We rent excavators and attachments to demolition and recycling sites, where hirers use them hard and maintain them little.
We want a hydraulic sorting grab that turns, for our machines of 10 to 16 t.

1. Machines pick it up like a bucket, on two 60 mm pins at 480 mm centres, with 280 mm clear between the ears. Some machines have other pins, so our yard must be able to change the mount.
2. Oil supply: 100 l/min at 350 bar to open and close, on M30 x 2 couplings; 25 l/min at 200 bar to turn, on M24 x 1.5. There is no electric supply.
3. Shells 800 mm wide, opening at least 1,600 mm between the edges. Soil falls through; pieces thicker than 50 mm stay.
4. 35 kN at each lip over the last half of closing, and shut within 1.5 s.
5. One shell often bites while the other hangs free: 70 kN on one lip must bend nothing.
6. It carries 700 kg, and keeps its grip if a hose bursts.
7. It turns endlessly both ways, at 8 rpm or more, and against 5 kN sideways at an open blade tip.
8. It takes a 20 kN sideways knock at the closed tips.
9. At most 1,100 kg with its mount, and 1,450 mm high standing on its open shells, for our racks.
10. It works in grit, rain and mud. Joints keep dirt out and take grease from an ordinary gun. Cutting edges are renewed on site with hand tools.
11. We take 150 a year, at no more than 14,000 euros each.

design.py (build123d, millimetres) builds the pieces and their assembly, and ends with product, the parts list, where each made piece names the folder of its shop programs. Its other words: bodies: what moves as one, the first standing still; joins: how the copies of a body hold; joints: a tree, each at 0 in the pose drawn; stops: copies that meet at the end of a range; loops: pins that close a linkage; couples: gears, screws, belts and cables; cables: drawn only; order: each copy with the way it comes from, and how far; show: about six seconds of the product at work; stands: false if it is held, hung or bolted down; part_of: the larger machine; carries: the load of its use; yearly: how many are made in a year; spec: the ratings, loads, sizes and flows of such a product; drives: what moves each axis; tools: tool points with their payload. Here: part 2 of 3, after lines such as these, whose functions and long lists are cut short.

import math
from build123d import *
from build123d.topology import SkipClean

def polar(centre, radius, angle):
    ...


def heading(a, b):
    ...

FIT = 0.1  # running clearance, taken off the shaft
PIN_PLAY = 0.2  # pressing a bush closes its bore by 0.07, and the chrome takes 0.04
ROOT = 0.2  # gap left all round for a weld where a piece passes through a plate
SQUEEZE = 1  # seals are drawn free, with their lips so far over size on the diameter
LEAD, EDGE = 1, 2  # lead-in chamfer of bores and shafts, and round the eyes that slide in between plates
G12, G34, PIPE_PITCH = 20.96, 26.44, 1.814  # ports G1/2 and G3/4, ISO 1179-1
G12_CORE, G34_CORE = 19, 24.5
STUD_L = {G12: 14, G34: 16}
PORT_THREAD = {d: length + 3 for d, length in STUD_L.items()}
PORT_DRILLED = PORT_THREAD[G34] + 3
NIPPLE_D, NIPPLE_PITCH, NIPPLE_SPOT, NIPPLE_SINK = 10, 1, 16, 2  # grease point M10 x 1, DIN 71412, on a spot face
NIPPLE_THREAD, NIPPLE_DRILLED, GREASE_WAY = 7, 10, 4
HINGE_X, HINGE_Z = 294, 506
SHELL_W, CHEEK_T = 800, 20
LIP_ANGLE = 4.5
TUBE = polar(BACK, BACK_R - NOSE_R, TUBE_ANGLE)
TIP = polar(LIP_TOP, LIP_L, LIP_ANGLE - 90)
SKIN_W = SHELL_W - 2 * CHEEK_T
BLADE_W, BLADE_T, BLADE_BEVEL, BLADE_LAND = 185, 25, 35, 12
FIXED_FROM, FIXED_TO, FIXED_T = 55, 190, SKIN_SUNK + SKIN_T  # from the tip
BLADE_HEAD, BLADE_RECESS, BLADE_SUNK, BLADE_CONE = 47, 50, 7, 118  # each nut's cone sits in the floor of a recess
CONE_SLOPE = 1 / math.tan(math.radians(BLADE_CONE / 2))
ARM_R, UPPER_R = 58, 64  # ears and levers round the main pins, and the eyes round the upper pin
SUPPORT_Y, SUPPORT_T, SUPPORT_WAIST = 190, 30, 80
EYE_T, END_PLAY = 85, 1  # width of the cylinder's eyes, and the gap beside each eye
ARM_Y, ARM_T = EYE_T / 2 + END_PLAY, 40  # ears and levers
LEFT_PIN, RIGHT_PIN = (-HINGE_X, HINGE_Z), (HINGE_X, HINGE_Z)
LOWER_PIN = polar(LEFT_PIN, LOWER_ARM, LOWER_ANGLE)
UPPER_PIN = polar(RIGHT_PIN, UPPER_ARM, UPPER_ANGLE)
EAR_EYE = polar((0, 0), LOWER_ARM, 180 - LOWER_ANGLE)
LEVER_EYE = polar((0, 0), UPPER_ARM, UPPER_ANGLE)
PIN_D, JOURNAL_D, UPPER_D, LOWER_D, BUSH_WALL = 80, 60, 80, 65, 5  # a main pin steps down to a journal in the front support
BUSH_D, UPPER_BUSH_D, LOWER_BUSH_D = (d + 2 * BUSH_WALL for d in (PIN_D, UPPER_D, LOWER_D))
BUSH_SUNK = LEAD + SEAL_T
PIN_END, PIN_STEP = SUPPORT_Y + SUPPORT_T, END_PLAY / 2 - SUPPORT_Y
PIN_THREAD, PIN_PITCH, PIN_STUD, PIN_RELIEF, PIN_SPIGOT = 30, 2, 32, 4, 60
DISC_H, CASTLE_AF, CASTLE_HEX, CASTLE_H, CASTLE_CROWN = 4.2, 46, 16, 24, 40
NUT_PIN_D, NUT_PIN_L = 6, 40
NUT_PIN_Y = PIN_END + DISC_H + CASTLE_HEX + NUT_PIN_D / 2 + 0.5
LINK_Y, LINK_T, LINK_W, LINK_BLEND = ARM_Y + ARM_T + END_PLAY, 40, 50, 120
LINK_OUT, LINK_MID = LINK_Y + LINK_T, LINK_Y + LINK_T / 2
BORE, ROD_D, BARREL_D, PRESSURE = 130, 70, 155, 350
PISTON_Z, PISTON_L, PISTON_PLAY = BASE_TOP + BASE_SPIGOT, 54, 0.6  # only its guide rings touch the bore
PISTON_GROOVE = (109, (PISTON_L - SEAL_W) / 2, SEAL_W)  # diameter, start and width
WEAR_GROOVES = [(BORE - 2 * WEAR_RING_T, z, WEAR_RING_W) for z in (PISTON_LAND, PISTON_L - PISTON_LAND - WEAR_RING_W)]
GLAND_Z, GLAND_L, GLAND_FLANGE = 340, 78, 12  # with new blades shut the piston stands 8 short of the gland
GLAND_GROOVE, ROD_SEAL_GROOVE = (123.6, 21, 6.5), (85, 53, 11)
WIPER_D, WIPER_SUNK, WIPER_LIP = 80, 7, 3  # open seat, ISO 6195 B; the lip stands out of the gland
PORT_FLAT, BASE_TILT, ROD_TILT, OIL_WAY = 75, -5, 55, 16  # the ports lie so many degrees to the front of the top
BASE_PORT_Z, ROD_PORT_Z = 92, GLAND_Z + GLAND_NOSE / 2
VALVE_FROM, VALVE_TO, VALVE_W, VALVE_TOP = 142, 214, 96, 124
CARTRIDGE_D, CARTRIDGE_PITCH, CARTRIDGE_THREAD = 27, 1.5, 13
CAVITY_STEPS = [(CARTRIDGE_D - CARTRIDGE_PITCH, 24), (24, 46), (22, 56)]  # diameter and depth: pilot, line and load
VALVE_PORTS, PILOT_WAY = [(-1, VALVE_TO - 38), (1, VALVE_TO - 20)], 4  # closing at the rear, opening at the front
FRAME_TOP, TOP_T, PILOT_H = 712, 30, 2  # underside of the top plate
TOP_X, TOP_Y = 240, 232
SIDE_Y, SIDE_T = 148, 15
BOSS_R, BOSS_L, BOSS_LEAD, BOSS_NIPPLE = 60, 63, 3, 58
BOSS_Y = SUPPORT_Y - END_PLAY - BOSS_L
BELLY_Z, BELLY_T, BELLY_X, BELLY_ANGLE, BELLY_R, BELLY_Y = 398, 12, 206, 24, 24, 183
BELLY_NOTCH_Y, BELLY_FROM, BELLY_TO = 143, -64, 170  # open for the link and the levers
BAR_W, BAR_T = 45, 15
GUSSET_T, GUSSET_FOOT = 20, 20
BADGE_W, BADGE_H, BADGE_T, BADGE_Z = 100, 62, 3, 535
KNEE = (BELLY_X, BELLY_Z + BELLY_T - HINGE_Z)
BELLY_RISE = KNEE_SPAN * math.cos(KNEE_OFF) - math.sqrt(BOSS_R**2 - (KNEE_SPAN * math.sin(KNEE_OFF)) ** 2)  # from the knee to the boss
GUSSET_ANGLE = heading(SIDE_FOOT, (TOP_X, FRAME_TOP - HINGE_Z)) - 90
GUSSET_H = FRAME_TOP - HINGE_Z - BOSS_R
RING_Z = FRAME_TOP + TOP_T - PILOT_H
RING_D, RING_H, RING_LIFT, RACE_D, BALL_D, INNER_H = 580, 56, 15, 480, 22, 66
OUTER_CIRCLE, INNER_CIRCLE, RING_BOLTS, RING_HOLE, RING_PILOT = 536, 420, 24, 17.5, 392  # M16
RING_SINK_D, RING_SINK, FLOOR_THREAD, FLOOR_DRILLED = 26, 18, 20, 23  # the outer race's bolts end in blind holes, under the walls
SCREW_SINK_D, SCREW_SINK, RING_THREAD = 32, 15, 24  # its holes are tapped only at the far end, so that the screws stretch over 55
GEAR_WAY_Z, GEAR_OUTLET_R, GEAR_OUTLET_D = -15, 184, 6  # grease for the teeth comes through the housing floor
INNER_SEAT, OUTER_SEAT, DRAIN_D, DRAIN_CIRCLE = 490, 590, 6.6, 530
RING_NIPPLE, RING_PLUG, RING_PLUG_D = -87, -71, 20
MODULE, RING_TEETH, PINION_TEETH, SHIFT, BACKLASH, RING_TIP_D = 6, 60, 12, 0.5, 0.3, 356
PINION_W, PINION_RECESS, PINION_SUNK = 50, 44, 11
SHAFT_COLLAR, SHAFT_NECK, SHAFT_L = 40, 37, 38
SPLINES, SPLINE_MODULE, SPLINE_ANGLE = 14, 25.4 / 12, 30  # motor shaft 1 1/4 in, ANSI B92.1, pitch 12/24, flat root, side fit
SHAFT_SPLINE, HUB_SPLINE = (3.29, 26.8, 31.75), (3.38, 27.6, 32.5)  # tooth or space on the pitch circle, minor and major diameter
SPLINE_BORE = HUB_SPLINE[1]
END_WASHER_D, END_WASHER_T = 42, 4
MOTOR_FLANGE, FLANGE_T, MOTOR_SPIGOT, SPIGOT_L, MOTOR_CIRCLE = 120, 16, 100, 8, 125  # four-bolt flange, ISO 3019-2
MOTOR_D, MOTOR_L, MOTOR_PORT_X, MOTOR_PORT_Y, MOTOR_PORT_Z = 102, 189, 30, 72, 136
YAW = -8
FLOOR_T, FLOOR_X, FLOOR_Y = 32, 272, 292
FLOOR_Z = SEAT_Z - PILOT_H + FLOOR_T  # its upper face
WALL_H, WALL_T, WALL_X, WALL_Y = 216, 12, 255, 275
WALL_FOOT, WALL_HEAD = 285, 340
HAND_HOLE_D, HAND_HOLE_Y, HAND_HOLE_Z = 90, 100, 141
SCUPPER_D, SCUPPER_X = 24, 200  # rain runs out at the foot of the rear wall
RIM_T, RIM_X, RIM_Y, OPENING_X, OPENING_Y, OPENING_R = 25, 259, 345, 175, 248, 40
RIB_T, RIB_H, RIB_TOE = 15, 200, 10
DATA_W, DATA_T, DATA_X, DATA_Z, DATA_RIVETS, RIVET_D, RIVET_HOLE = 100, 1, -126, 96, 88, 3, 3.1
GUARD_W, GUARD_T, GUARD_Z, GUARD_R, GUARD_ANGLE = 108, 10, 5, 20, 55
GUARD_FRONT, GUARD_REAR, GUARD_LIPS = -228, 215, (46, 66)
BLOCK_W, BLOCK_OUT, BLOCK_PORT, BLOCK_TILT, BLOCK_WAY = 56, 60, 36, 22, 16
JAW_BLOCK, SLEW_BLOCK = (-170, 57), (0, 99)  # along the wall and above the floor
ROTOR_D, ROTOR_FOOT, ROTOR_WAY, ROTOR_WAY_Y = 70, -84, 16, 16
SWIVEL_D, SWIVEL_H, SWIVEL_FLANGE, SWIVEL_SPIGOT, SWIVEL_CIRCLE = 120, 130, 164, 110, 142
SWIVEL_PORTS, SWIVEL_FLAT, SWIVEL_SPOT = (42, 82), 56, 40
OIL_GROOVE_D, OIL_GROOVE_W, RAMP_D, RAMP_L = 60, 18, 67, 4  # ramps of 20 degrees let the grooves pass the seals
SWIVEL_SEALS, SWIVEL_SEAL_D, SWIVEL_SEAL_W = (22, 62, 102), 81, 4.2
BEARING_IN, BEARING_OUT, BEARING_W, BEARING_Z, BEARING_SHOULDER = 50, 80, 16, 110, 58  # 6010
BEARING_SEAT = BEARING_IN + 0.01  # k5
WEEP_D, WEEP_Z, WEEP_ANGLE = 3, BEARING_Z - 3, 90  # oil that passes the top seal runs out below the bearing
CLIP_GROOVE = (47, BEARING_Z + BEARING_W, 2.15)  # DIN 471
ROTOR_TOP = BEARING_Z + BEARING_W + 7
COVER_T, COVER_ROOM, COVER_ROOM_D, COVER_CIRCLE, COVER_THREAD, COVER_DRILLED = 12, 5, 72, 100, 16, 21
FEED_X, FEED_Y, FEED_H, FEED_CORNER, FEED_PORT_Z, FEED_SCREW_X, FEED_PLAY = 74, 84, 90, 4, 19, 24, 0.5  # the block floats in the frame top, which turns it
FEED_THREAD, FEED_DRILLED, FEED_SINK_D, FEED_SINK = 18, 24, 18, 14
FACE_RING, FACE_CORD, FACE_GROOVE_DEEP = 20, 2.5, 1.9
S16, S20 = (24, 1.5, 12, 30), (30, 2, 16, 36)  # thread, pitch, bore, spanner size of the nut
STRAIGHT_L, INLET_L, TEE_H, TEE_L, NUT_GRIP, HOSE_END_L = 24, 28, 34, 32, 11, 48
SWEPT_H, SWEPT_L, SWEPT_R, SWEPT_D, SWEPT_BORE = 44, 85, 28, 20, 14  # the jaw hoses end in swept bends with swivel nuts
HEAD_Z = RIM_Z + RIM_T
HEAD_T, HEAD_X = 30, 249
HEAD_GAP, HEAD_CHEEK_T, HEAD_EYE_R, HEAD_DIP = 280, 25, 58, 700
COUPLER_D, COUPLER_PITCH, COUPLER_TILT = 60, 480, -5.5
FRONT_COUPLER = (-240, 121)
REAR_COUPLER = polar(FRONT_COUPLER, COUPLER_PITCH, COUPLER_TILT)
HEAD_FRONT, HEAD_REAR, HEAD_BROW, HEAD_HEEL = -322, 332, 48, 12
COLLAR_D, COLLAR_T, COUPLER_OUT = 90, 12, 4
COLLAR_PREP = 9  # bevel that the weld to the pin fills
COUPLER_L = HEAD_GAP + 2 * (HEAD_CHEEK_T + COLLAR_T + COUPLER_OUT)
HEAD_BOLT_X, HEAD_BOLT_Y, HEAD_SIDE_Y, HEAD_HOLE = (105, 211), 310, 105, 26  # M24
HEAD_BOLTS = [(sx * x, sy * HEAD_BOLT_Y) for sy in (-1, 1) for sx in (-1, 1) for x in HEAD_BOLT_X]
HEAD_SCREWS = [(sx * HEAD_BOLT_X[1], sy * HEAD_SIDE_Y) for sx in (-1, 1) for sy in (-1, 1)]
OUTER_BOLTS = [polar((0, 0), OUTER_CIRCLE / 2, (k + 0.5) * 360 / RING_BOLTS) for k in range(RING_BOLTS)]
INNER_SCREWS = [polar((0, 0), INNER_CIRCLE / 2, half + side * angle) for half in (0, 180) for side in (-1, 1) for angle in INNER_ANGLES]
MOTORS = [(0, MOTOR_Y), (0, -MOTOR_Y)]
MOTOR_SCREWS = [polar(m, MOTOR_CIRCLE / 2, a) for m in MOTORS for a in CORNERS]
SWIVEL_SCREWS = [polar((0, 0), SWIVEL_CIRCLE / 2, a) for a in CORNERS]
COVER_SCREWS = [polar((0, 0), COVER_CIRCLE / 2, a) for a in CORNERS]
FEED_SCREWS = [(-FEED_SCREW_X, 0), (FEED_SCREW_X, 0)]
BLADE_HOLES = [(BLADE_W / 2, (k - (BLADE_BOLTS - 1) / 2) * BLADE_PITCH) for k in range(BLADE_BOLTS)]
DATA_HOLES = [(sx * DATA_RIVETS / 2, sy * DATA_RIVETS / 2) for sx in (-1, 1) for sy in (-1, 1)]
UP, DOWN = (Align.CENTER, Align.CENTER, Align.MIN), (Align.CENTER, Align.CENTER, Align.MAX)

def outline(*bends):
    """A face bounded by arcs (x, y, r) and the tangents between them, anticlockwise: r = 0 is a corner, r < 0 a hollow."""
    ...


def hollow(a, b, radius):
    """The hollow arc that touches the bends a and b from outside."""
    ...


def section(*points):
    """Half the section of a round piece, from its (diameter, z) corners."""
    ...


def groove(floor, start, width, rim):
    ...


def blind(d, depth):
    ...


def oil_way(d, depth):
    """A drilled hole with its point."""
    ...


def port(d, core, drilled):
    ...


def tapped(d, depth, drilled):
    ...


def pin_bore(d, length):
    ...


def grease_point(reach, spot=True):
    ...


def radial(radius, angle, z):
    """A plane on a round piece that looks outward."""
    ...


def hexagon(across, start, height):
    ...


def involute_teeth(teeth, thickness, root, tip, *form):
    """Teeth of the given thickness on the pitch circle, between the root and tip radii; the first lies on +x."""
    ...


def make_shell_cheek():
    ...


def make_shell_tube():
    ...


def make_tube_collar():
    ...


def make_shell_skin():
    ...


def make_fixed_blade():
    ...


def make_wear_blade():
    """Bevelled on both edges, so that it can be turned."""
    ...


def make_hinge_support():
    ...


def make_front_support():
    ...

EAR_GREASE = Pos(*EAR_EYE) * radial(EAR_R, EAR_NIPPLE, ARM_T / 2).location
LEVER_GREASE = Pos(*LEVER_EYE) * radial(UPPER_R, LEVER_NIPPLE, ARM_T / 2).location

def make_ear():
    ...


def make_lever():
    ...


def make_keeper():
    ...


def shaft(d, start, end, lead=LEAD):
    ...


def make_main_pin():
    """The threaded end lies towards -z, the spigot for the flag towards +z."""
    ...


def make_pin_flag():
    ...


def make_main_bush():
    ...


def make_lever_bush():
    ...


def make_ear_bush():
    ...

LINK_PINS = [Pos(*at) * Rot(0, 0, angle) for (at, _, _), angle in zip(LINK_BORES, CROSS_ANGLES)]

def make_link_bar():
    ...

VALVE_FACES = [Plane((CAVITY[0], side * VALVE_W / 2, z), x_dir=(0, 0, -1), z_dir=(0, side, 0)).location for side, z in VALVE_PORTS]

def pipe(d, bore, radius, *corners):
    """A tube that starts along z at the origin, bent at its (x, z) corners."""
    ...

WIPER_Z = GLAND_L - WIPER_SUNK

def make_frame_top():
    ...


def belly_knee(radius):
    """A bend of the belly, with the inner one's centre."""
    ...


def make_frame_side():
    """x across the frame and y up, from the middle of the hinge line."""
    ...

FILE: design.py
def make_belly():
    end = polar(KNEE, BELLY_RISE, BELLY_ANGLE)
    under = [belly_knee(BELLY_R + BELLY_T), (*polar(end, BELLY_T, BELLY_ANGLE - 90), 0)]
    over = [(*end, 0), belly_knee(-BELLY_R)]
    left = [(-x, y, r) for x, y, r in (under + over)[::-1]]
    with BuildPart() as belly:
        extrude(outline(*under, *over, *left), BELLY_Y, both=True)
        with BuildSketch(Plane.XZ):
            with Locations((BELLY_FROM - HINGE_X, 0), (BELLY_TO + HINGE_X, 0)):
                RectangleRounded(2 * HINGE_X, 2 * BELLY_NOTCH_Y, BELLY_T)
        extrude(amount=HINGE_Z, mode=Mode.SUBTRACT)
    return belly.part


def make_belly_bar():
    with BuildPart() as bar:
        Box(BAR_W, 2 * BELLY_Y, BAR_T, align=DOWN)
    return bar.part


GUSSET_L, GUSSET_SKEW, GUSSET_W = GUSSET_H / math.cos(math.radians(GUSSET_ANGLE)), GUSSET_T * math.tan(math.radians(GUSSET_ANGLE)), TOP_Y - SIDE_Y - SIDE_T


def gusset_blank(hand):
    """It lies along x from the top plate to the boss, with its back on y = 0."""
    end = GUSSET_L + GUSSET_SKEW
    with BuildSketch() as flat:
        Polygon((0, 0), (end, 0), (end, hand * GUSSET_FOOT), (GUSSET_SKEW, hand * GUSSET_W), (0, hand * GUSSET_W), align=None)
    return flat.sketch


def gusset(hand):
    with BuildPart() as plate:
        extrude(gusset_blank(hand), GUSSET_T, dir=(0, 0, 1))
        with BuildSketch(Plane.XZ):
            Polygon((GUSSET_SKEW, 0), (GUSSET_SKEW + GUSSET_L, 0), (GUSSET_L, GUSSET_T), (0, GUSSET_T), align=None)
        extrude(amount=GUSSET_W + 1, both=True, mode=Mode.INTERSECT)
    return plate.part


def make_left_gusset():
    return gusset(1)


def make_right_gusset():
    return gusset(-1)


def make_boss():
    with BuildPart() as boss:
        revolve(section((0, 0), *shaft(2 * BOSS_R, 0, BOSS_L, BOSS_LEAD), (0, BOSS_L)), Axis.Z)
        pin_bore(BUSH_D, BOSS_L)
        with Locations(radial(BOSS_R - NIPPLE_SINK, 0, BOSS_L / 2)):
            grease_point(BOSS_R)
    return boss.part


def make_badge_plate():
    with BuildPart() as badge:
        with BuildSketch():
            RectangleRounded(BADGE_W, BADGE_H, BADGE_T)
        extrude(amount=BADGE_T)
    return badge.part


# ---------------------------------------------------------------- rotator housing and head

RACE_BORE = RACE_D + 4  # the outer race is centred by this bore
GEAR_GREASE, GEAR_WAY_L = radial(RING_D / 2, 180, GEAR_WAY_Z).location, RING_D / 2 - GEAR_OUTLET_R


def make_housing_floor():
    """z = 0 is its upper face."""
    with BuildPart() as floor:
        with BuildSketch():
            Rectangle(2 * FLOOR_X, 2 * FLOOR_Y)
            Circle(RING_D / 2)
        extrude(amount=-FLOOR_T)
        groove(RACE_BORE - FIT, -FLOOR_T, PILOT_H, OUTER_SEAT)
        Hole(SWIVEL_SPIGOT / 2)
        with Locations(*MOTORS):
            Hole(MOTOR_SPIGOT / 2)
        with Locations(*MOTOR_SCREWS, *SWIVEL_SCREWS):
            Hole(12 / 2)
        with Locations(*[Location((x, y, PILOT_H - FLOOR_T), (180, 0, 0)) for x, y in OUTER_BOLTS]):
            tapped(16, FLOOR_THREAD, FLOOR_DRILLED)
        with Locations(GEAR_GREASE):
            blind(NIPPLE_D, NIPPLE_THREAD)
            blind(NIPPLE_D - NIPPLE_PITCH, GEAR_WAY_L + GEAR_OUTLET_D / 2)
        with Locations((-GEAR_OUTLET_R, 0, GEAR_WAY_Z)):
            blind(GEAR_OUTLET_D, FLOOR_T)
    return floor.part


def make_side_wall():
    with BuildPart() as wall:
        with BuildSketch():
            Polygon((-WALL_FOOT, 0), (WALL_FOOT, 0), (WALL_HEAD, WALL_H), (-WALL_HEAD, WALL_H), align=None)
            with Locations((-HAND_HOLE_Y, HAND_HOLE_Z), (HAND_HOLE_Y, HAND_HOLE_Z)):
                Circle(HAND_HOLE_D / 2, mode=Mode.SUBTRACT)
            with Locations(JAW_BLOCK, SLEW_BLOCK):
                Rectangle(BLOCK_W + 2 * FIT, BLOCK_W + 2 * FIT, rotation=-BLOCK_TILT, mode=Mode.SUBTRACT)
        extrude(amount=WALL_T)
    return wall.part


def end_wall(holes, d):
    with BuildPart() as wall:
        Box(2 * (WALL_X - WALL_T), WALL_H, WALL_T, align=(Align.CENTER, Align.MIN, Align.MIN))
        with Locations(*holes):
            Hole(d / 2)
    return wall.part


def make_front_wall():
    return end_wall([(DATA_X + x, DATA_Z + y) for x, y in DATA_HOLES], RIVET_HOLE)


def make_rear_wall():
    return end_wall([(-SCUPPER_X, 0), (SCUPPER_X, 0)], SCUPPER_D)


def make_rib():
    with BuildPart() as rib:
        with BuildSketch():
            Polygon((0, 0), (0, -RIB_H), (RIB_TOE, -RIB_H), (WALL_HEAD - WALL_Y, 0), align=None)
        extrude(amount=RIB_T)
    return rib.part


def make_top_flange():
    with BuildPart() as flange:
        with BuildSketch():
            RectangleRounded(2 * RIM_X, 2 * RIM_Y, 3)
            RectangleRounded(2 * OPENING_X, 2 * OPENING_Y, OPENING_R, mode=Mode.SUBTRACT)
        extrude(amount=RIM_T)
        with Locations(*HEAD_BOLTS):
            Hole(HEAD_HOLE / 2)
        with Locations(*HEAD_SCREWS):
            Hole(24 / 2)
    return flange.part


def make_port_guard():
    """x along the wall and y up from its underside."""
    bends = [(x, GUARD_R + GUARD_T) for x in (GUARD_FRONT, GUARD_REAR)]
    front, rear = ([(*polar(polar(bend, r, side * GUARD_ANGLE - 90), lip, 90 - side * (90 - GUARD_ANGLE)), 0) for r in (GUARD_R + GUARD_T, GUARD_R)]
        for bend, side, lip in zip(bends, (-1, 1), GUARD_LIPS))
    with BuildPart() as guard:
        extrude(outline(front[0], *[(*b, GUARD_R + GUARD_T) for b in bends], *rear, *[(*b, -GUARD_R) for b in bends[::-1]], front[1]), GUARD_W)
    return guard.part


def make_port_block():
    """z = 0 is the wall's outside. The block passes through it, so that a spanner reaches the inner fitting; the outer port looks along +x."""
    with BuildPart() as block:
        with Locations((0, 0, -WALL_T)):
            Box(BLOCK_W, BLOCK_W, WALL_T + BLOCK_OUT, align=UP)
        with Locations(Location((0, 0, -WALL_T), (180, 0, 0))):
            port(G34, G34_CORE, PORT_DRILLED)
            oil_way(BLOCK_WAY, WALL_T + BLOCK_PORT)
        with Locations(radial(BLOCK_W / 2, 0, BLOCK_PORT)):
            port(G34, G34_CORE, BLOCK_W / 2)
    return block.part


def make_data_plate():
    with BuildPart() as plate:
        with BuildSketch():
            RectangleRounded(DATA_W, DATA_W, 2)
        extrude(amount=DATA_T)
        with Locations(*DATA_HOLES):
            Hole(RIVET_HOLE / 2)
    return plate.part


def make_head_plate():
    with BuildPart() as plate:
        with BuildSketch():
            RectangleRounded(2 * HEAD_X, 2 * RIM_Y, 5)
        extrude(amount=HEAD_T)
        with Locations(*HEAD_BOLTS, *HEAD_SCREWS):
            Hole(HEAD_HOLE / 2)
    return plate.part


def make_head_cheek():
    front, rear = (*FRONT_COUPLER, HEAD_EYE_R), (*REAR_COUPLER, HEAD_EYE_R)
    with BuildPart() as cheek:
        extrude(outline((HEAD_FRONT, 0, 0), (HEAD_REAR, 0, 0), (HEAD_REAR, HEAD_HEEL, 0), rear, hollow(rear, front, HEAD_DIP), front, (HEAD_FRONT, HEAD_BROW, 0)), HEAD_CHEEK_T)
        with Locations(FRONT_COUPLER, REAR_COUPLER):
            Hole(COUPLER_D / 2 + ROOT)
    return cheek.part


def make_coupler_pin():
    with BuildPart() as pin:
        revolve(section((0, -COUPLER_L / 2), *shaft(COUPLER_D, -COUPLER_L / 2, COUPLER_L / 2), (0, COUPLER_L / 2)), Axis.Z)
    return pin.part


def make_pin_collar():
    with BuildPart() as collar:
        Cylinder(COLLAR_D / 2, COLLAR_T, align=UP)
        with Locations((0, 0, COLLAR_T)):
            CounterSinkHole(COUPLER_D / 2 + ROOT, COUPLER_D / 2 + ROOT + COLLAR_PREP, counter_sink_angle=90)
    return collar.part


# ---------------------------------------------------------------- slewing drive and swivel

TOOTH = MODULE * (math.pi / 2 + 2 * SHIFT * math.tan(math.radians(20)))
PINION_TIP = MODULE * (PINION_TEETH + 2 + 2 * SHIFT)
PINION_INSIDE = [(PINION_RECESS, 0), (PINION_RECESS, PINION_SUNK), (SPLINE_BORE, PINION_SUNK), (SPLINE_BORE, PINION_W - 3), (SPLINE_BORE + 6, PINION_W)]


def splines(width, minor, major):
    return involute_teeth(SPLINES, width, minor / 2, major / 2, SPLINE_MODULE, SPLINE_ANGLE)


def make_pinion():
    with BuildPart() as pinion:
        extrude(involute_teeth(PINION_TEETH, TOOTH - BACKLASH, PINION_TIP / 2 - 2.25 * MODULE, PINION_TIP / 2), PINION_W)
        revolve(section((0, 0), *PINION_INSIDE, (0, PINION_W)), Axis.Z, mode=Mode.SUBTRACT)
        extrude(splines(*HUB_SPLINE), PINION_W, dir=(0, 0, 1), mode=Mode.SUBTRACT)
    return pinion.part


def make_end_washer():
    with BuildPart() as washer:
        Cylinder(END_WASHER_D / 2, END_WASHER_T, align=DOWN)
        Hole(9 / 2)
    return washer.part


SWIVEL_OUTSIDE = [(SWIVEL_SPIGOT - FIT - 2 * LEAD, -SPIGOT_L), (SWIVEL_SPIGOT - FIT, LEAD - SPIGOT_L), (SWIVEL_SPIGOT - FIT, 0),
    (SWIVEL_FLANGE, 0), (SWIVEL_FLANGE, FLANGE_T), (SWIVEL_D, FLANGE_T), (SWIVEL_D, SWIVEL_H)]
SWIVEL_INSIDE = [(BEARING_OUT + 2 * LEAD, SWIVEL_H), (BEARING_OUT, SWIVEL_H - LEAD), (BEARING_OUT, BEARING_Z), (ROTOR_D + 2 * LEAD, BEARING_Z), (ROTOR_D, BEARING_Z - 3), (ROTOR_D, -SPIGOT_L)]
SWIVEL_GROOVES = [(SWIVEL_SEAL_D, z - SWIVEL_SEAL_W / 2, SWIVEL_SEAL_W) for z in SWIVEL_SEALS]
SWIVEL_SIDES = (180, 0)


def make_swivel_body():
    with BuildPart() as body:
        revolve(section(*SWIVEL_OUTSIDE, *SWIVEL_INSIDE), Axis.Z)
        for sizes in SWIVEL_GROOVES:
            groove(*sizes, ROTOR_D / 2)
        with Locations(*[radial(SWIVEL_FLAT, angle, z) for angle, z in zip(SWIVEL_SIDES, SWIVEL_PORTS)]):
            port(G34, G34_CORE, SWIVEL_FLAT)
            Cylinder(SWIVEL_SPOT / 2, SWIVEL_D / 4, align=UP, mode=Mode.SUBTRACT)
        with Locations(radial(SWIVEL_D / 2, WEEP_ANGLE, WEEP_Z)):
            blind(WEEP_D, SWIVEL_D / 2)
        with Locations(*SWIVEL_SCREWS):
            Hole(13.5 / 2)
        with Locations(*[(x, y, SWIVEL_H) for x, y in COVER_SCREWS]):
            tapped(8, COVER_THREAD, COVER_DRILLED)
    return body.part


ROTOR_OUTSIDE = [(ROTOR_D - FIT - 4, ROTOR_FOOT), (ROTOR_D - FIT, ROTOR_FOOT + 6), (ROTOR_D - FIT, BEARING_Z - 2), (BEARING_SHOULDER, BEARING_Z - 2),
    (BEARING_SHOULDER, BEARING_Z), (BEARING_SEAT, BEARING_Z), (BEARING_SEAT, ROTOR_TOP - LEAD), (BEARING_IN - 2 * LEAD, ROTOR_TOP)]
OIL_GROOVES = [(OIL_GROOVE_D, z - OIL_GROOVE_W / 2, OIL_GROOVE_W) for z in SWIVEL_PORTS]
OIL_RAMPS = [[(ROTOR_D - FIT, z + width + RAMP_L), (RAMP_D, z + width), (RAMP_D, z), (ROTOR_D - FIT, z - RAMP_L)] for _, z, width in OIL_GROOVES]
ROTOR_SIDES = (-1, 1)


def make_swivel_rotor():
    """Each ring groove leads through a cross hole into a drilling that ends at the foot."""
    with BuildPart() as rotor:
        revolve(section((0, ROTOR_FOOT), *ROTOR_OUTSIDE, (0, ROTOR_TOP)), Axis.Z)
        for ramps in OIL_RAMPS:
            revolve(section((2 * ROTOR_D, ramps[0][1]), *ramps, (2 * ROTOR_D, ramps[-1][1])), Axis.Z, mode=Mode.SUBTRACT)
        for sizes in (*OIL_GROOVES, CLIP_GROOVE):
            groove(*sizes, 2 * ROTOR_D)
        for side, z in zip(ROTOR_SIDES, SWIVEL_PORTS):
            with Locations(Location((0, side * ROTOR_WAY_Y, ROTOR_FOOT), (180, 0, 0))):
                oil_way(ROTOR_WAY, z - ROTOR_FOOT + ROTOR_WAY / 2)
            with Locations(radial(ROTOR_D / 2, side * 90, z)):
                oil_way(ROTOR_WAY, ROTOR_D / 2 - ROTOR_WAY_Y)
        with Locations(*[Location((x, y, ROTOR_FOOT), (180, 0, 0)) for x, y in FEED_SCREWS]):
            tapped(10, FEED_THREAD, FEED_DRILLED)
    return rotor.part


COVER_SPIGOT = SWIVEL_H - BEARING_Z - BEARING_W
COVER_OUTSIDE = [(BEARING_OUT - FIT - LEAD, -COVER_SPIGOT), (BEARING_OUT - FIT, LEAD / 2 - COVER_SPIGOT),
    (BEARING_OUT - FIT, 0), (SWIVEL_D, 0), (SWIVEL_D, COVER_T - LEAD), (SWIVEL_D - 2 * LEAD, COVER_T)]


def make_swivel_cover():
    with BuildPart() as cover:
        revolve(section((0, COVER_ROOM), (COVER_ROOM_D, COVER_ROOM), (COVER_ROOM_D, -COVER_SPIGOT), *COVER_OUTSIDE, (0, COVER_T)), Axis.Z)
        with Locations(*COVER_SCREWS):
            Hole(9 / 2)
    return cover.part


FACE_GROOVE_D = FACE_RING + 2 * FACE_CORD  # the O-ring lies against the groove's outer wall


def make_swivel_block():
    """z = 0 lies against the rotor."""
    with BuildPart() as block:
        with BuildSketch():
            RectangleRounded(FEED_X, FEED_Y, 2 * FEED_CORNER)
        extrude(amount=-FEED_H)
        for side in ROTOR_SIDES:
            with Locations((0, side * ROTOR_WAY_Y)):
                blind(FACE_GROOVE_D, FACE_GROOVE_DEEP)
                oil_way(ROTOR_WAY, FEED_H - FEED_PORT_Z)
            with Locations(radial(FEED_Y / 2, side * 90, FEED_PORT_Z - FEED_H)):
                port(G34, G34_CORE, FEED_Y / 2 - ROTOR_WAY_Y)
        with Locations(*[Location((x, y, -FEED_H), (180, 0, 0)) for x, y in FEED_SCREWS]):
            CounterBoreHole(11 / 2, FEED_SINK_D / 2, FEED_SINK)
    return block.part


# ---------------------------------------------------------------- bought units


def make_outer_race():
    """z from the underside of the inner race."""
    mid, top = RING_LIFT + RING_H / 2 - 5, RING_LIFT + RING_H
    with BuildPart() as race:
        revolve(section((RACE_D + 0.5, RING_LIFT), *shaft(RING_D, RING_LIFT, top), (RACE_BORE, top), (RACE_BORE, INNER_H), (RACE_D + 0.5, INNER_H)), Axis.Z)
        with Locations((0, 0, mid)):
            Torus(RACE_D / 2, BALL_D / 2 + 0.02, mode=Mode.SUBTRACT)
        with Locations(*[Location((x, y, RING_LIFT), (180, 0, 0)) for x, y in OUTER_BOLTS]):
            CounterBoreHole(RING_HOLE / 2, RING_SINK_D / 2, RING_SINK)
        with Locations(radial(RING_D / 2 - 1, RING_NIPPLE, RING_LIFT + RING_H / 2)):
            blind(NIPPLE_D, NIPPLE_THREAD)
            Cylinder(NIPPLE_SPOT / 2, 2, align=UP, mode=Mode.SUBTRACT)
        with Locations(radial(RING_D / 2, RING_PLUG, RING_LIFT + RING_H / 2)):
            blind(RING_PLUG_D, 11)
    return race.part


def make_inner_race():
    with BuildPart() as race:
        Cylinder(RACE_D / 2, INNER_H, align=UP)
        with Locations((0, 0, RING_LIFT + RING_H / 2 - 5)):
            Torus(RACE_D / 2, BALL_D / 2)
        gaps = involute_teeth(RING_TEETH, TOOTH, RING_TIP_D / 2, MODULE * (RING_TEETH / 2 + 1.25 + SHIFT))
        extrude(Rot(0, 0, YAW) * gaps, INNER_H, mode=Mode.SUBTRACT)
        Cylinder(RING_PILOT / 2, PILOT_H + 1, align=UP, mode=Mode.SUBTRACT)
        with Locations(*[Location((x, y, 0), (180, 0, 0)) for x, y in INNER_SCREWS]):
            CounterBoreHole(16 / 2, RING_HOLE / 2, INNER_H - RING_THREAD)
    return race.part


def make_race_seal():
    with BuildPart() as seal:
        revolve(section((RACE_D, RING_LIFT - 8), (RACE_D + 8, RING_LIFT - 8), (RACE_D + 20, RING_LIFT + 0.8),
            (RACE_D + 15, RING_LIFT + 0.8), (RACE_D + 6, RING_LIFT - 3), (RACE_D, RING_LIFT - 3)), Axis.Z)
    return seal.part


def make_motor():
    """Orbital motor, with the cross-port relief block on its side; z = 0 is the flange's face."""
    with BuildPart() as motor:
        with BuildSketch():
            RectangleRounded(MOTOR_FLANGE, MOTOR_FLANGE, 14)
        extrude(amount=FLANGE_T)
        revolve(section((0, -SPIGOT_L), (MOTOR_SPIGOT - FIT - 2, -SPIGOT_L), (MOTOR_SPIGOT - FIT, 1 - SPIGOT_L),
            (MOTOR_SPIGOT - FIT, FLANGE_T), (88, FLANGE_T + 10), (88, 50), (MOTOR_D, 60), (MOTOR_D, 104),
                        (MOTOR_D - 4, 105), (MOTOR_D, 106), (MOTOR_D, MOTOR_L - 14), (MOTOR_D - 12, MOTOR_L - 8), (0, MOTOR_L - 8)), Axis.Z)
        with BuildSketch(Plane.XY.offset(MOTOR_L - 8)):
            with PolarLocations(34, 4, 45):
                RegularPolygon(8, 6, major_radius=False)
        extrude(amount=8)
        with Locations((0, MOTOR_PORT_Y - 6, MOTOR_PORT_Z)):
            Box(2 * MOTOR_PORT_X, 52, 50)
        with Locations((0, MOTOR_PORT_Y)):
            with Locations(*[radial(MOTOR_PORT_X, angle, MOTOR_PORT_Z) for angle in (0, 180)]):
                port(G12, G12_CORE, PORT_THREAD[G12] + 6)
        with PolarLocations(MOTOR_CIRCLE / 2, 4, 45):
            Hole(13.5 / 2)
        with Locations((0, 0, 40)):
            blind(SHAFT_COLLAR + FIT, 40 + SPIGOT_L)
    return motor.part


SHAFT_END = -SHAFT_NECK - SHAFT_L


def make_motor_shaft():
    with BuildPart() as spindle:
        revolve(section((0, -SHAFT_NECK), (SHAFT_COLLAR, -SHAFT_NECK), (SHAFT_COLLAR, 40), (0, 40)), Axis.Z)
        extrude(Pos(0, 0, SHAFT_END) * splines(*SHAFT_SPLINE), SHAFT_L, dir=(0, 0, 1))
        with Locations(Location((0, 0, SHAFT_END), (180, 0, 0))):
            blind(8, 20)
    return spindle.part

def ring(*points):
    with BuildPart() as part:
        revolve(section(*points), Axis.Z)
    return part.part


def sleeve(inside, outside, start, end):
    return ring((inside, start), (outside, start), (outside, end), (inside, end))


def make_bearing_inner_ring():
    return ring((BEARING_IN, 0), (59, 0), (59, 4), (66, BEARING_W / 2), (59, BEARING_W - 4), (59, BEARING_W), (BEARING_IN, BEARING_W))


def make_bearing_outer_ring():
    return ring((71, 0), (BEARING_OUT, 0), (BEARING_OUT, BEARING_W), (71, BEARING_W), (59.1, BEARING_W - 1), (59.1, BEARING_W - 4), (66.1, BEARING_W / 2), (59.1, 4), (59.1, 1))


def make_circlip():
    inner = CLIP_GROOVE[0] / 2
    with BuildPart() as clip:
        with BuildSketch():
            with Locations((0, 1)):
                Circle(inner + 4.1)
            with Locations((0, -inner - 3)):
                RectangleRounded(16.3, 7.8, 1)
            Circle(inner, mode=Mode.SUBTRACT)
            Rectangle(6.3, 2 * inner, align=(Align.CENTER, Align.MAX), mode=Mode.SUBTRACT)
            with Locations((-5.6, -inner - 3.6), (5.6, -inner - 3.6)):
                Circle(1.25, mode=Mode.SUBTRACT)
        extrude(amount=2)
    return clip.part


def make_rotary_seal():
    return sleeve(ROTOR_D - FIT - SQUEEZE, SWIVEL_SEAL_D + SQUEEZE, 0.1 - SWIVEL_SEAL_W / 2, SWIVEL_SEAL_W / 2 - 0.1)


def make_v_ring():
    d = ROTOR_D - 2 * SQUEEZE
    return ring((d, -11), (d + 8, -11), (d + 10, -5), (d + 4, -4.5), (d + 12, -0.8), (d + 11, 0), (d, -4))


def pivot_seal(pin):
    """z = 0 is the mouth of its bore; the lip looks outward and lets spent grease pass."""
    seat, lip = pin + 2 * BUSH_WALL, pin - PIN_PLAY - SQUEEZE
    return ring((seat, -BUSH_SUNK), (seat, -LEAD), (seat - 3, -LEAD), (seat - 4, -LEAD - 2), (lip + 1.5, -LEAD), (lip, -LEAD - 0.5), (pin + 2, -BUSH_SUNK))


def make_piston_seal():
    d, start, width = PISTON_GROOVE
    half = [(d - SQUEEZE, width / 3), (d + 4, 0.2), (BORE - SQUEEZE, 0.2), (BORE + SQUEEZE, 1.5)]
    return ring(*[(a, start + z) for a, z in half], *[(a, start + width - z) for a, z in half[::-1]])


def make_wear_ring():
    """It is split, and springs into its groove."""
    d, _, width = WEAR_GROOVES[0]
    with BuildPart() as band:
        add(sleeve(d, BORE - FIT / 2, 0.1, width - 0.1))
        Box(BORE, 3, 2 * width, align=(Align.MAX, Align.CENTER, Align.CENTER), mode=Mode.SUBTRACT)
    return band.part


def make_rod_seal():
    d, start, width = ROD_SEAL_GROOVE
    heel, rod = start + width - 0.5, ROD_D - FIT
    return ring((rod + 1, heel), (rod + 0.7, heel - 4), (rod - SQUEEZE, heel - 8), (rod + 2, heel - 10), (rod + 4.5, heel - 10), ((rod + d) / 2, heel - 5.5),
        (d - 4.5, heel - 10), (d - 2, heel - 10), (d + SQUEEZE, heel - 8), (d - 0.7, heel - 4), (d - 1, heel))


def make_wiper():
    tip = GLAND_L + WIPER_LIP
    return ring((ROD_D + 2, WIPER_Z), (WIPER_D, WIPER_Z), (WIPER_D, GLAND_L), (WIPER_D - 4, GLAND_L), (ROD_D + 1, tip), (ROD_D - SQUEEZE, tip - 0.5), (ROD_D + 2, GLAND_L - 2))


def make_holding_valve():
    """z = 0 lies on the block."""
    (_, pilot), (line_d, line), (load_d, load) = CAVITY_STEPS
    with BuildPart() as valve:
        add(hexagon(30, 0, 14))
        revolve(section((0, 1 - load), (load_d - 2, 1 - load), (load_d, 2 - load), (load_d, -line), (18, -line), (18, -pilot - 6), (line_d, -pilot - 6), (line_d, -pilot),
                        (load_d, -pilot), (load_d, -CARTRIDGE_THREAD), (CARTRIDGE_D, -CARTRIDGE_THREAD), (CARTRIDGE_D, 0), (24, 0), (24, 32), (10, 32), (10, 45), (0, 45)), Axis.Z)
        add(hexagon(16, 32, 6))
        key_socket(5, 45, 5)
        with Locations((0, 0, -pilot - 7)):
            blind(SWEPT_BORE, load)
        with Locations(*[radial(0, angle, VALVE_PORTS[0][1] - VALVE_TO) for angle in (0, 90)]):
            Cylinder(5.5, CARTRIDGE_D, mode=Mode.SUBTRACT)
    return valve.part


def o_ring(bore, cord):
    with BuildPart() as part:
        Torus((bore + cord) / 2, cord / 2)
    return part.part


def shank(d, length):
    revolve(section((0, -length), (d - 1.2, -length), (d, 0.6 - length), (d, 0), (0, 0)), Axis.Z)


ACROSS = {8: 13, 12: 18, 20: 30, 24: 36}


def hex_bolt(d, length):
    with BuildPart() as bolt:
        shank(d, length)
        add(hexagon(ACROSS[d], 0, {8: 5.3, 12: 7.5, 24: 15}[d]))
    return bolt.part


def key_socket(across, top, depth):
    with BuildSketch(Plane.XY.offset(top)) as socket:
        RegularPolygon(across / 2, 6, major_radius=False)
    extrude(socket.sketch, -depth, mode=Mode.SUBTRACT)


def cap_screw(d, length):
    head, key = {8: (13, 6), 10: (16, 8), 12: (18, 10), 16: (24, 14)}[d]
    with BuildPart() as screw:
        shank(d, length)
        revolve(section((0, 0), (head, 0), (head, 0.9 * d), (0.88 * head, d), (0, d)), Axis.Z)
        key_socket(key, d, 0.55 * d)
    return screw.part


def make_ring_screw():
    with BuildPart() as screw:
        add(cap_screw(16, 80))
        revolve(section((0, 0), (30, 0), (30, 2), (24, 4), (0, 4)), Axis.Z)
    return screw.part


def set_screw(d, length):
    with BuildPart() as screw:
        shank(d, length)
        key_socket(d / 2, 0, 0.39 * length)
    return screw.part


def lock_nut(d, height):
    with BuildPart() as nut:
        add(hexagon(ACROSS[d], 0, height))
        revolve(section((0, height), (0.94 * ACROSS[d], height), (0.8 * ACROSS[d], height + 0.3 * d), (0, height + 0.3 * d)), Axis.Z)
        Hole(d / 2)
    return nut.part


BLADE_BOLT_L = FIXED_T + BLADE_T


def make_blade_bolt():
    """z = 0 is the blade's inner face; the head lies just under it."""
    with BuildPart() as bolt:
        shank(20, BLADE_BOLT_L)
        revolve(section((0, 0), (BLADE_HEAD - 2, 0), (BLADE_HEAD - 2, -1), (20, (20 - BLADE_HEAD) / 2), (0, (20 - BLADE_HEAD) / 2)), Axis.Z)
        key_socket(12, 0, 8)
    return bolt.part


NUT_FOOT = (20 - BLADE_RECESS) / 2 * CONE_SLOPE


def make_cone_nut():
    """z = 0 is where the recess's wall meets its floor."""
    with BuildPart() as nut:
        add(hexagon(ACROSS[20], NUT_FOOT - 3, BLADE_SUNK - NUT_FOOT + 3))
        revolve(section((20, NUT_FOOT), (BLADE_RECESS, 0), (BLADE_RECESS, BLADE_SUNK), (20, BLADE_SUNK)), Axis.Z, mode=Mode.INTERSECT)
    return nut.part


def make_castle_nut():
    with BuildPart() as nut:
        add(hexagon(CASTLE_AF, 0, CASTLE_HEX))
        Cylinder(CASTLE_CROWN / 2, CASTLE_H, align=UP)
        Hole(PIN_THREAD / 2)
        with Locations(*[Location((0, 0, CASTLE_HEX), (0, 0, angle)) for angle in (0, 60, 120)]):
            Box(2 * CASTLE_AF, NUT_PIN_D + 1, CASTLE_H, align=UP, mode=Mode.SUBTRACT)
    return nut.part


def make_disc_spring():
    """Drawn as it is pressed, from a free height of 5.1."""
    return ring((70, 0), (70, 3), (30.5, DISC_H), (30.5, DISC_H - 3))


def spring_pin(d, length):
    with BuildPart() as pin:
        revolve(section((0.6 * d, -length / 2), (0.8 * d, -length / 2), (d, 0.2 * d - length / 2), (d, length / 2 - 0.2 * d), (0.8 * d, length / 2), (0.6 * d, length / 2)), Axis.Z)
        Box(0.12 * d, d, length, align=(Align.CENTER, Align.MAX, Align.CENTER), mode=Mode.SUBTRACT)
    return pin.part


def make_rivet():
    grip = WALL_T + DATA_T
    with BuildPart() as rivet:
        Cylinder(RIVET_D / 2, grip, align=DOWN)
        for face, way in ((0, 1), (-grip, -1)):
            revolve(section((0, face), (5.2, face), (4.4, face + way), (2, face + 1.7 * way), (0, face + 1.8 * way)), Axis.Z)
    return rivet.part


def make_grease_nipple():
    with BuildPart() as nipple:
        shank(NIPPLE_D, 5.5)
        add(hexagon(11, 0, 3))
        revolve(section((0, 3), (6, 3), (4.9, 4.4), (4.9, 5.8), (6.5, 6.8), (6.5, 7.9), (3.2, 10.5), (0, 10.5)), Axis.Z)
        with Locations((0, 0, 3)):
            blind(2.5, 9)
    return nipple.part


def male_end(series, start, tip):
    """A threaded end with its 24 degree cone, along z."""
    d, _, bore, _ = series
    return section((0, start), (d, start), (d, tip - 1), (d - 2, tip), (bore + 7, tip), (bore + 4, tip - 7), (0, tip - 7))


def straight_adaptor(stud, across, series, length):
    with BuildPart() as adaptor:
        shank(stud, STUD_L[stud])
        add(hexagon(across, 0, length - NUT_GRIP - 3))
        revolve(male_end(series, 0, length), Axis.Z)
        Hole(series[2] / 2)
    return adaptor.part


def make_tee():
    """It is adjustable: the stud points down, the ends along x."""
    with BuildPart() as tee:
        shank(G34, STUD_L[G34])
        add(hexagon(32, 0, 9))
        Cylinder(11, TEE_H, align=UP)
        with Locations((0, 0, TEE_H)):
            Box(26, 24, 26)
        for angle in (0, 180):
            with Locations(radial(0, angle, TEE_H)):
                add(Solid.revolve(male_end(S16, 0, TEE_L).face(), 360, Axis.Z))
                Cylinder(S16[2] / 2, TEE_L, align=UP, mode=Mode.SUBTRACT)
        with Locations((0, 0, TEE_H + S16[2] / 2 + 1)):
            blind(S16[2] + 0.5, 2 * TEE_H)
    return tee.part


def make_hose_end():
    """z = 0 lies on the adaptor's tip."""
    with BuildPart() as end:
        add(hexagon(S16[3], -NUT_GRIP, NUT_GRIP + 8))
        revolve(section((0, 8), (22, 8), (22, 11), (25, 11), (27, 12), (27, 22), (26, 23), (26, 26), (27, 27), (27, 34),
            (26, 35), (26, 38), (27, 39), (27, HOSE_END_L - 1), (25, HOSE_END_L), (0, HOSE_END_L)), Axis.Z)
        blind(S16[0], NUT_GRIP)
        Hole(S16[2] / 2 - 1)
    return end.part


SWEPT_TAIL = radial(SWEPT_L, 0, SWEPT_H).location


def make_jaw_hose_end():
    """z = 0 lies on the adaptor's tip; the hose leaves along +x."""
    with BuildPart() as end:
        add(hexagon(S20[3], -NUT_GRIP, NUT_GRIP + 8))
        blind(S20[0], NUT_GRIP)
        Hole(SWEPT_D / 2 - 1)
        add(pipe(SWEPT_D, SWEPT_BORE, SWEPT_R, (0, SWEPT_H), (SWEPT_L, SWEPT_H)))
        with Locations(SWEPT_TAIL):
            add(ring((SWEPT_D - 2, -48), (30, -48), (32, -47), (32, -37), (31, -36), (31, -8), (32, -7), (32, -1), (30, 0), (SWEPT_D - 2, 0)))
    return end.part


def blanking_cap(series):
    d, _, _, across = series
    with BuildPart() as cap:
        add(hexagon(across, -NUT_GRIP, NUT_GRIP + 8))
        revolve(section((0, 8), (0.9 * across, 8), (0.85 * across, 12), (0.6 * across, 15), (0, 16)), Axis.Z)
        blind(d, NUT_GRIP)
    return cap.part


# ---------------------------------------------------------------- places


def facing_front(at, angle=0):
    """x at that angle in the front view, z towards the viewer."""
    x, z = polar((0, 0), 1, angle)
    return Plane((at[0], 0, at[1]), x_dir=(x, 0, z), z_dir=(0, -1, 0)).location


def both_sides(inner, thickness):
    return Pos(0, 0, inner), Pos(0, 0, -inner - thickness)


HALF_TURN, FLIP = Rot(0, 0, 180), Rot(180, 0, 0)
RIGHT = facing_front(RIGHT_PIN)
SHELLS = (RIGHT, HALF_TURN * RIGHT)
LIPS = [shell * Plane((*TIP, 0), x_dir=(*polar((0, 0), 1, LIP_ANGLE + 90), 0), z_dir=(*polar((0, 0), 1, LIP_ANGLE), 0)).location for shell in SHELLS]
FLAG_ANGLE = heading((0, 0), TUBE)
MAIN_PINS = [facing_front(RIGHT_PIN, FLAG_ANGLE) * FLIP, facing_front(LEFT_PIN, 180 - FLAG_ANGLE) * FLIP]
FRAME = facing_front((0, HINGE_Z))
BOSSES = [facing_front(pin, angle) * side for pin, angle in ((RIGHT_PIN, BOSS_NIPPLE), (LEFT_PIN, 180 - BOSS_NIPPLE)) for side in (Pos(), FLIP)]
LINK_ANGLE, RAM_ANGLE = heading(LOWER_PIN, UPPER_PIN), heading(LEFT_PIN, UPPER_PIN)
LINK = facing_front(LOWER_PIN, LINK_ANGLE)
LOWER, UPPER = (LINK * pin for pin in LINK_PINS)
BASE_EYE, ROD_EYE = facing_front(LEFT_PIN, RAM_ANGLE + 180), facing_front(UPPER_PIN, RAM_ANGLE)
RAM = facing_front(LEFT_PIN, RAM_ANGLE) * Plane((0, 0, 0), x_dir=(0, 1, 0), z_dir=(1, 0, 0)).location
BASE, BARREL = RAM * Rot(0, 0, BASE_TILT), RAM * Rot(0, 0, ROD_TILT)
PISTON, GLAND = RAM * Pos(0, 0, PISTON_Z), RAM * Pos(0, 0, GLAND_Z)
RAM_PORTS = [BASE * radial(PORT_FLAT, 0, BASE_PORT_Z).location, BARREL * radial(PORT_FLAT, 0, ROD_PORT_Z).location * HALF_TURN]
ALONG_X = Rot(0, 90, 0)
LEVERS, EARS = ([shell * side for side in both_sides(ARM_Y, ARM_T)] for shell in SHELLS)
FRONT_SUPPORTS, REAR_SUPPORTS = ([shell * side for shell, side in zip(SHELLS, both_sides(SUPPORT_Y, SUPPORT_T)[::way])] for way in (1, -1))
BOSS_SEATS = [boss * Pos(0, 0, BOSS_Y + BOSS_L / 2) for boss in BOSSES]
LEVER_SEATS, EAR_SEATS = ([arm * Pos(*at, ARM_T / 2) for arm in arms] for arms, at in ((LEVERS, LEVER_EYE), (EARS, EAR_EYE)))


def both_ends(places, length):
    return [place * turn * Pos(0, 0, length / 2) for place in places for turn in (Pos(), FLIP)]


PIVOT_SEALS = both_ends(BOSS_SEATS, BOSS_L) + both_ends((BASE_EYE, ROD_EYE), EYE_T) + both_ends(LEVER_SEATS, ARM_T)
EAR_SEALS, CAPS = both_ends(EAR_SEATS, ARM_T), both_ends([LINK], 2 * LINK_OUT)

HOUSING = Pos(0, 0, FLOOR_Z) * Rot(0, 0, YAW)
RING, HEAD = Pos(0, 0, RING_Z) * Rot(0, 0, YAW), HOUSING * Pos(0, 0, HEAD_Z - FLOOR_Z)
ALONG_WALL = Plane.YZ.location
DATA = HOUSING * Plane.XZ.offset(WALL_Y).location * Pos(DATA_X, DATA_Z)
COUPLERS = [HEAD * Pos(0, 0, HEAD_T) * ALONG_WALL * Pos(*at) for at in (FRONT_COUPLER, REAR_COUPLER)]
DRIVES = [HOUSING * Pos(*at) * turn for at, turn in zip(MOTORS, (Pos(), HALF_TURN))]
ROTOR = Pos(0, 0, FLOOR_Z)
FEED = ROTOR * Pos(0, 0, ROTOR_FOOT)


def on_wall(at, side, angle):
    """Outside a side wall: z outward, x at that angle above the rear."""
    y, z = polar((0, 0), 1, angle)
    return HOUSING * Plane((side * WALL_X, *at), x_dir=(0, y, z), z_dir=(side, 0, 0)).location


INSIDE_WALL = FLIP * Pos(0, 0, WALL_T)
BLOCKS = [on_wall(at, side, 180 - BLOCK_TILT) for at in (JAW_BLOCK, SLEW_BLOCK) for side in (-1, 1)]
INLETS = [block * radial(BLOCK_W / 2, 0, BLOCK_PORT).location for block in BLOCKS]
JAW_PORTS = ([FEED * Plane((0, side * FEED_Y / 2, FEED_PORT_Z - FEED_H), x_dir=(-1, 0, 0), z_dir=(0, side, 0)).location for side in ROTOR_SIDES]
             + [RAM * face for face in VALVE_FACES]
             + [HOUSING * Plane((side * SWIVEL_FLAT, 0, z), x_dir=(0, 1, 0), z_dir=(side, 0, 0)).location for side, z in zip((-1, 1), SWIVEL_PORTS)]
             + [on_wall(JAW_BLOCK, side, 0) * INSIDE_WALL for side in (-1, 1)])
JAW_ENDS = [at * Pos(0, 0, INLET_L) for at in JAW_PORTS]
STRAIGHTS = [drive * Pos(0, MOTOR_PORT_Y) * radial(MOTOR_PORT_X, angle, MOTOR_PORT_Z).location for drive in DRIVES for angle in (0, 180)]
TEES = [on_wall(SLEW_BLOCK, side, 0) * INSIDE_WALL for side in (-1, 1)]
HOSE_ENDS = [at * Pos(0, 0, STRAIGHT_L) for at in STRAIGHTS] + [at * radial(TEE_L, angle, TEE_H).location for at in TEES for angle in (0, 180)]
NIPPLES = ([seat * radial(BOSS_R - NIPPLE_SINK, 0, 0).location for seat in BOSS_SEATS]
           + [at * radial(UPPER_R - NIPPLE_SINK, 0, 0).location for at in (BASE_EYE, ROD_EYE)]
           + [lever * LEVER_GREASE for lever in LEVERS] + [ear * EAR_GREASE for ear in EARS]
           + [RING * radial(RING_D / 2 - 1, RING_NIPPLE, RING_LIFT + RING_H / 2).location, HOUSING * GEAR_GREASE])


def gusset_place(side):
    """The right-hand gusset on the front (-1) or rear (1) side plate."""
    x, z = polar((0, 0), 1, GUSSET_ANGLE - 90)
    return Plane((TOP_X, side * (SIDE_Y + SIDE_T), FRAME_TOP), x_dir=(x, 0, z), z_dir=(z, 0, -x)).location * Pos(-GUSSET_SKEW, 0, 0)


def placed(piece, places):
    return [place * piece for place in places]


if __name__ == "__main__":
    assembly = Compound(children=[
        # rotator housing
        HOUSING * make_housing_floor(),  # Housing floor-1
        *placed(make_side_wall(), [HOUSING * ALONG_WALL * side for side in both_sides(WALL_X - WALL_T, WALL_T)]),  # Side wall
        HOUSING * Plane.XZ.offset(WALL_Y - WALL_T).location * make_front_wall(),  # Front wall-1
        HOUSING * Plane.XZ.offset(-WALL_Y).location * make_rear_wall(),  # Rear wall-1
        *placed(make_rib(), [HOUSING * turn * ALONG_WALL * Pos(WALL_Y, WALL_H, -RIB_T / 2) for turn in (HALF_TURN, Pos())]),  # Rib
        HOUSING * Pos(0, 0, WALL_H) * make_top_flange(),  # Top flange-1
        *placed(make_port_guard(), [HOUSING * ALONG_WALL * Pos(0, GUARD_Z) * side for side in both_sides(WALL_X, GUARD_W)]),  # Port guard
        *placed(make_port_block(), BLOCKS),  # Port block
        DATA * make_data_plate(),  # Data plate-1
        *placed(make_rivet(), [DATA * Pos(x, y, DATA_T) for x, y in DATA_HOLES]),  # Rivet
        # coupler head
        HEAD * make_head_plate(),  # Head plate-1
        *placed(make_head_cheek(), [HEAD * Pos(0, 0, HEAD_T) * ALONG_WALL * side for side in both_sides(HEAD_GAP / 2, HEAD_CHEEK_T)]),  # Head cheek
        *placed(make_coupler_pin(), COUPLERS),  # Coupler pin
        *placed(make_pin_collar(), both_ends(COUPLERS, HEAD_GAP + 2 * HEAD_CHEEK_T)),  # Pin collar
        *placed(hex_bolt(24, 90), [HEAD * Pos(x, y, HEAD_T) for x, y in HEAD_BOLTS]),  # Head bolt
        *placed(sleeve(25, 44, 0, 4), [HEAD * Pos(x, y, -RIM_T) * FLIP for x, y in HEAD_BOLTS]),  # Head washer
        *placed(lock_nut(24, 21.5), [HEAD * Pos(x, y, -RIM_T - 4) * FLIP for x, y in HEAD_BOLTS]),  # Head nut
        *placed(hex_bolt(24, 55), [HEAD * Pos(x, y, HEAD_T) for x, y in HEAD_SCREWS]),  # Head screw
        # slewing ring and motors
        RING * make_outer_race(),  # Outer race-1
        Pos(0, 0, RING_Z) * make_inner_race(),  # Inner race-1
        RING * make_race_seal(),  # Race seal-1
        *placed(cap_screw(16, 55), [RING * Pos(x, y, RING_LIFT + RING_SINK) * FLIP for x, y in OUTER_BOLTS]),  # Ring bolt
        *placed(make_ring_screw(), [Pos(x, y, FRAME_TOP + SCREW_SINK) * FLIP for x, y in INNER_SCREWS]),  # Ring screw
        DRIVES[0] * make_motor(),  # Rear motor-1
        DRIVES[0] * Rot(0, 0, 90) * make_motor_shaft(),  # Rear motor shaft-1
        DRIVES[1] * make_motor(),  # Front motor-1
        DRIVES[1] * Rot(0, 0, 90) * make_motor_shaft(),  # Front motor shaft-1
        *placed(make_pinion(), [drive * Pos(0, 0, -SHAFT_NECK - PINION_W) * Rot(0, 0, 90) for drive in DRIVES]),  # Pinion
        *placed(make_end_washer(), [drive * Pos(0, 0, PINION_SUNK - SHAFT_NECK - PINION_W) for drive in DRIVES]),  # End washer
        *placed(hex_bolt(8, 20), [drive * Pos(0, 0, PINION_SUNK - SHAFT_NECK - PINION_W - END_WASHER_T) * FLIP for drive in DRIVES]),  # End screw
        *placed(cap_screw(12, 35), [HOUSING * Pos(x, y, FLANGE_T) for x, y in MOTOR_SCREWS + SWIVEL_SCREWS]),  # Flange screw
        # swivel
        HOUSING * make_swivel_body(),  # Swivel body-1
        ROTOR * make_swivel_rotor(),  # Swivel rotor-1
        *placed(make_rotary_seal(), [HOUSING * Pos(0, 0, z) for z in SWIVEL_SEALS]),  # Rotary seal
        ROTOR * Pos(0, 0, BEARING_Z) * make_bearing_inner_ring(),  # Bearing inner ring-1
        ROTOR * Pos(0, 0, BEARING_Z) * make_bearing_outer_ring(),  # Bearing outer ring-1
        ROTOR * Pos(0, 0, CLIP_GROOVE[1]) * make_circlip(),  # Circlip-1
        HOUSING * Pos(0, 0, SWIVEL_H) * make_swivel_cover(),  # Swivel cover-1
        *placed(cap_screw(8, 25), [HOUSING * Pos(x, y, SWIVEL_H + COVER_T) for x, y in COVER_SCREWS]),  # Cover screw
        ROTOR * Pos(0, 0, -SPIGOT_L) * make_v_ring(),  # V ring-1
        FEED * make_swivel_block(),  # Swivel block-1
        *placed(o_ring(FACE_RING, FACE_CORD), [FEED * Pos(0, side * ROTOR_WAY_Y, -FACE_GROOVE_DEEP / 2) for side in ROTOR_SIDES]),  # Block O ring
        *placed(cap_screw(10, 90), [FEED * Pos(x, y, FEED_SINK - FEED_H) * FLIP for x, y in FEED_SCREWS]),  # Block screw
        # fittings
        *placed(straight_adaptor(G34, 32, S20, INLET_L), INLETS[:2]),  # Jaw inlet
        *placed(straight_adaptor(G34, 32, S16, INLET_L), INLETS[2:]),  # Slew inlet
        *placed(blanking_cap(S20), [at * Pos(0, 0, INLET_L) for at in INLETS[:2]]),  # Jaw inlet cap
        *placed(blanking_cap(S16), [at * Pos(0, 0, INLET_L) for at in INLETS[2:]]),  # Slew inlet cap
        *placed(straight_adaptor(G12, 27, S16, STRAIGHT_L), STRAIGHTS),  # Straight adaptor
        *placed(straight_adaptor(G34, 32, S20, INLET_L), JAW_PORTS),  # Jaw adaptor
        *placed(make_jaw_hose_end(), JAW_ENDS),  # Jaw hose end
        *placed(make_tee(), TEES),  # Tee
        *placed(make_hose_end(), HOSE_ENDS),  # Hose end
        *placed(make_grease_nipple(), NIPPLES),  # Grease nipple
        # frame
        Pos(0, 0, FRAME_TOP) * make_frame_top(),  # Frame top-1
        *placed(make_frame_side(), [FRAME * side for side in both_sides(SIDE_Y, SIDE_T)]),  # Frame side
        FRAME * make_belly(),  # Belly-1
        Pos(BELLY_FROM + BAR_W / 2, 0, BELLY_Z) * make_belly_bar(),  # Belly bar-1
        *placed(make_left_gusset(), [turn * gusset_place(-1) for turn in (Pos(), HALF_TURN)]),  # Left gusset
        *placed(make_right_gusset(), [turn * gusset_place(1) for turn in (Pos(), HALF_TURN)]),  # Right gusset
        *placed(make_boss(), [boss * Pos(0, 0, BOSS_Y) for boss in BOSSES]),  # Boss
        *placed(make_badge_plate(), [facing_front((0, BADGE_Z)) * side for side in both_sides(SIDE_Y + SIDE_T, BADGE_T)]),  # Badge plate
        *placed(make_main_bush(), BOSS_SEATS),  # Main bush
        *placed(pivot_seal(PIN_D), PIVOT_SEALS),  # Pivot seal
        # shells: first the right one, then the left
        *placed(make_shell_tube(), [shell * Pos(*TUBE) for shell in SHELLS]),  # Shell tube
        *placed(make_tube_collar(), both_ends([shell * Pos(*TUBE) for shell in SHELLS], SHELL_W)),  # Tube collar
        *placed(make_shell_cheek(), [shell * side for shell in SHELLS for side in both_sides(SKIN_W / 2, CHEEK_T)]),  # Shell cheek
        *placed(make_shell_skin(), SHELLS),  # Shell skin
        *placed(make_hinge_support(), REAR_SUPPORTS),  # Hinge support
        *placed(make_front_support(), FRONT_SUPPORTS),  # Front support
        *placed(make_lever(), LEVERS),  # Lever
        *placed(make_lever_bush(), LEVER_SEATS),  # Lever bush
        *placed(make_ear(), EARS),  # Ear
        *placed(make_ear_bush(), EAR_SEATS),  # Ear bush
        *placed(pivot_seal(LOWER_D), EAR_SEALS),  # Ear seal
        *placed(make_keeper(), [pin * Pos(0, 0, PIN_END) for pin in MAIN_PINS]),  # Keeper
        *placed(make_fixed_blade(), LIPS),  # Fixed blade
        *placed(make_wear_blade(), LIPS),  # Wear blade
        *placed(make_blade_bolt(), [lip * Pos(x, y, -FIXED_T) * FLIP for lip in LIPS for x, y in BLADE_HOLES]),  # Blade bolt
        *placed(make_cone_nut(), [lip * Pos(x, y, BLADE_T - BLADE_SUNK) for lip in LIPS for x, y in BLADE_HOLES]),  # Cone nut
        # pins
        *placed(make_main_pin(), MAIN_PINS),  # Main pin
        *placed(make_pin_flag(), [pin * Pos(0, 0, PIN_END) for pin in MAIN_PINS]),  # Pin flag
        *placed(make_disc_spring(), [pin * FLIP * Pos(0, 0, PIN_END) for pin in MAIN_PINS]),  # Disc spring
        *placed(make_castle_nut(), [pin * FLIP * Pos(0, 0, PIN_END + DISC_H) for pin in MAIN_PINS]),  # Castle nut
        *placed(spring_pin(NUT_PIN_D, NUT_PIN_L), [pin * radial(0, 0, -NUT_PIN_Y).location for pin in MAIN_PINS]),  # Nut pin
        # link
        *placed(make_link_bar(), [LINK * side for side in both_sides(LINK_Y, LINK_T)]),  # Link bar
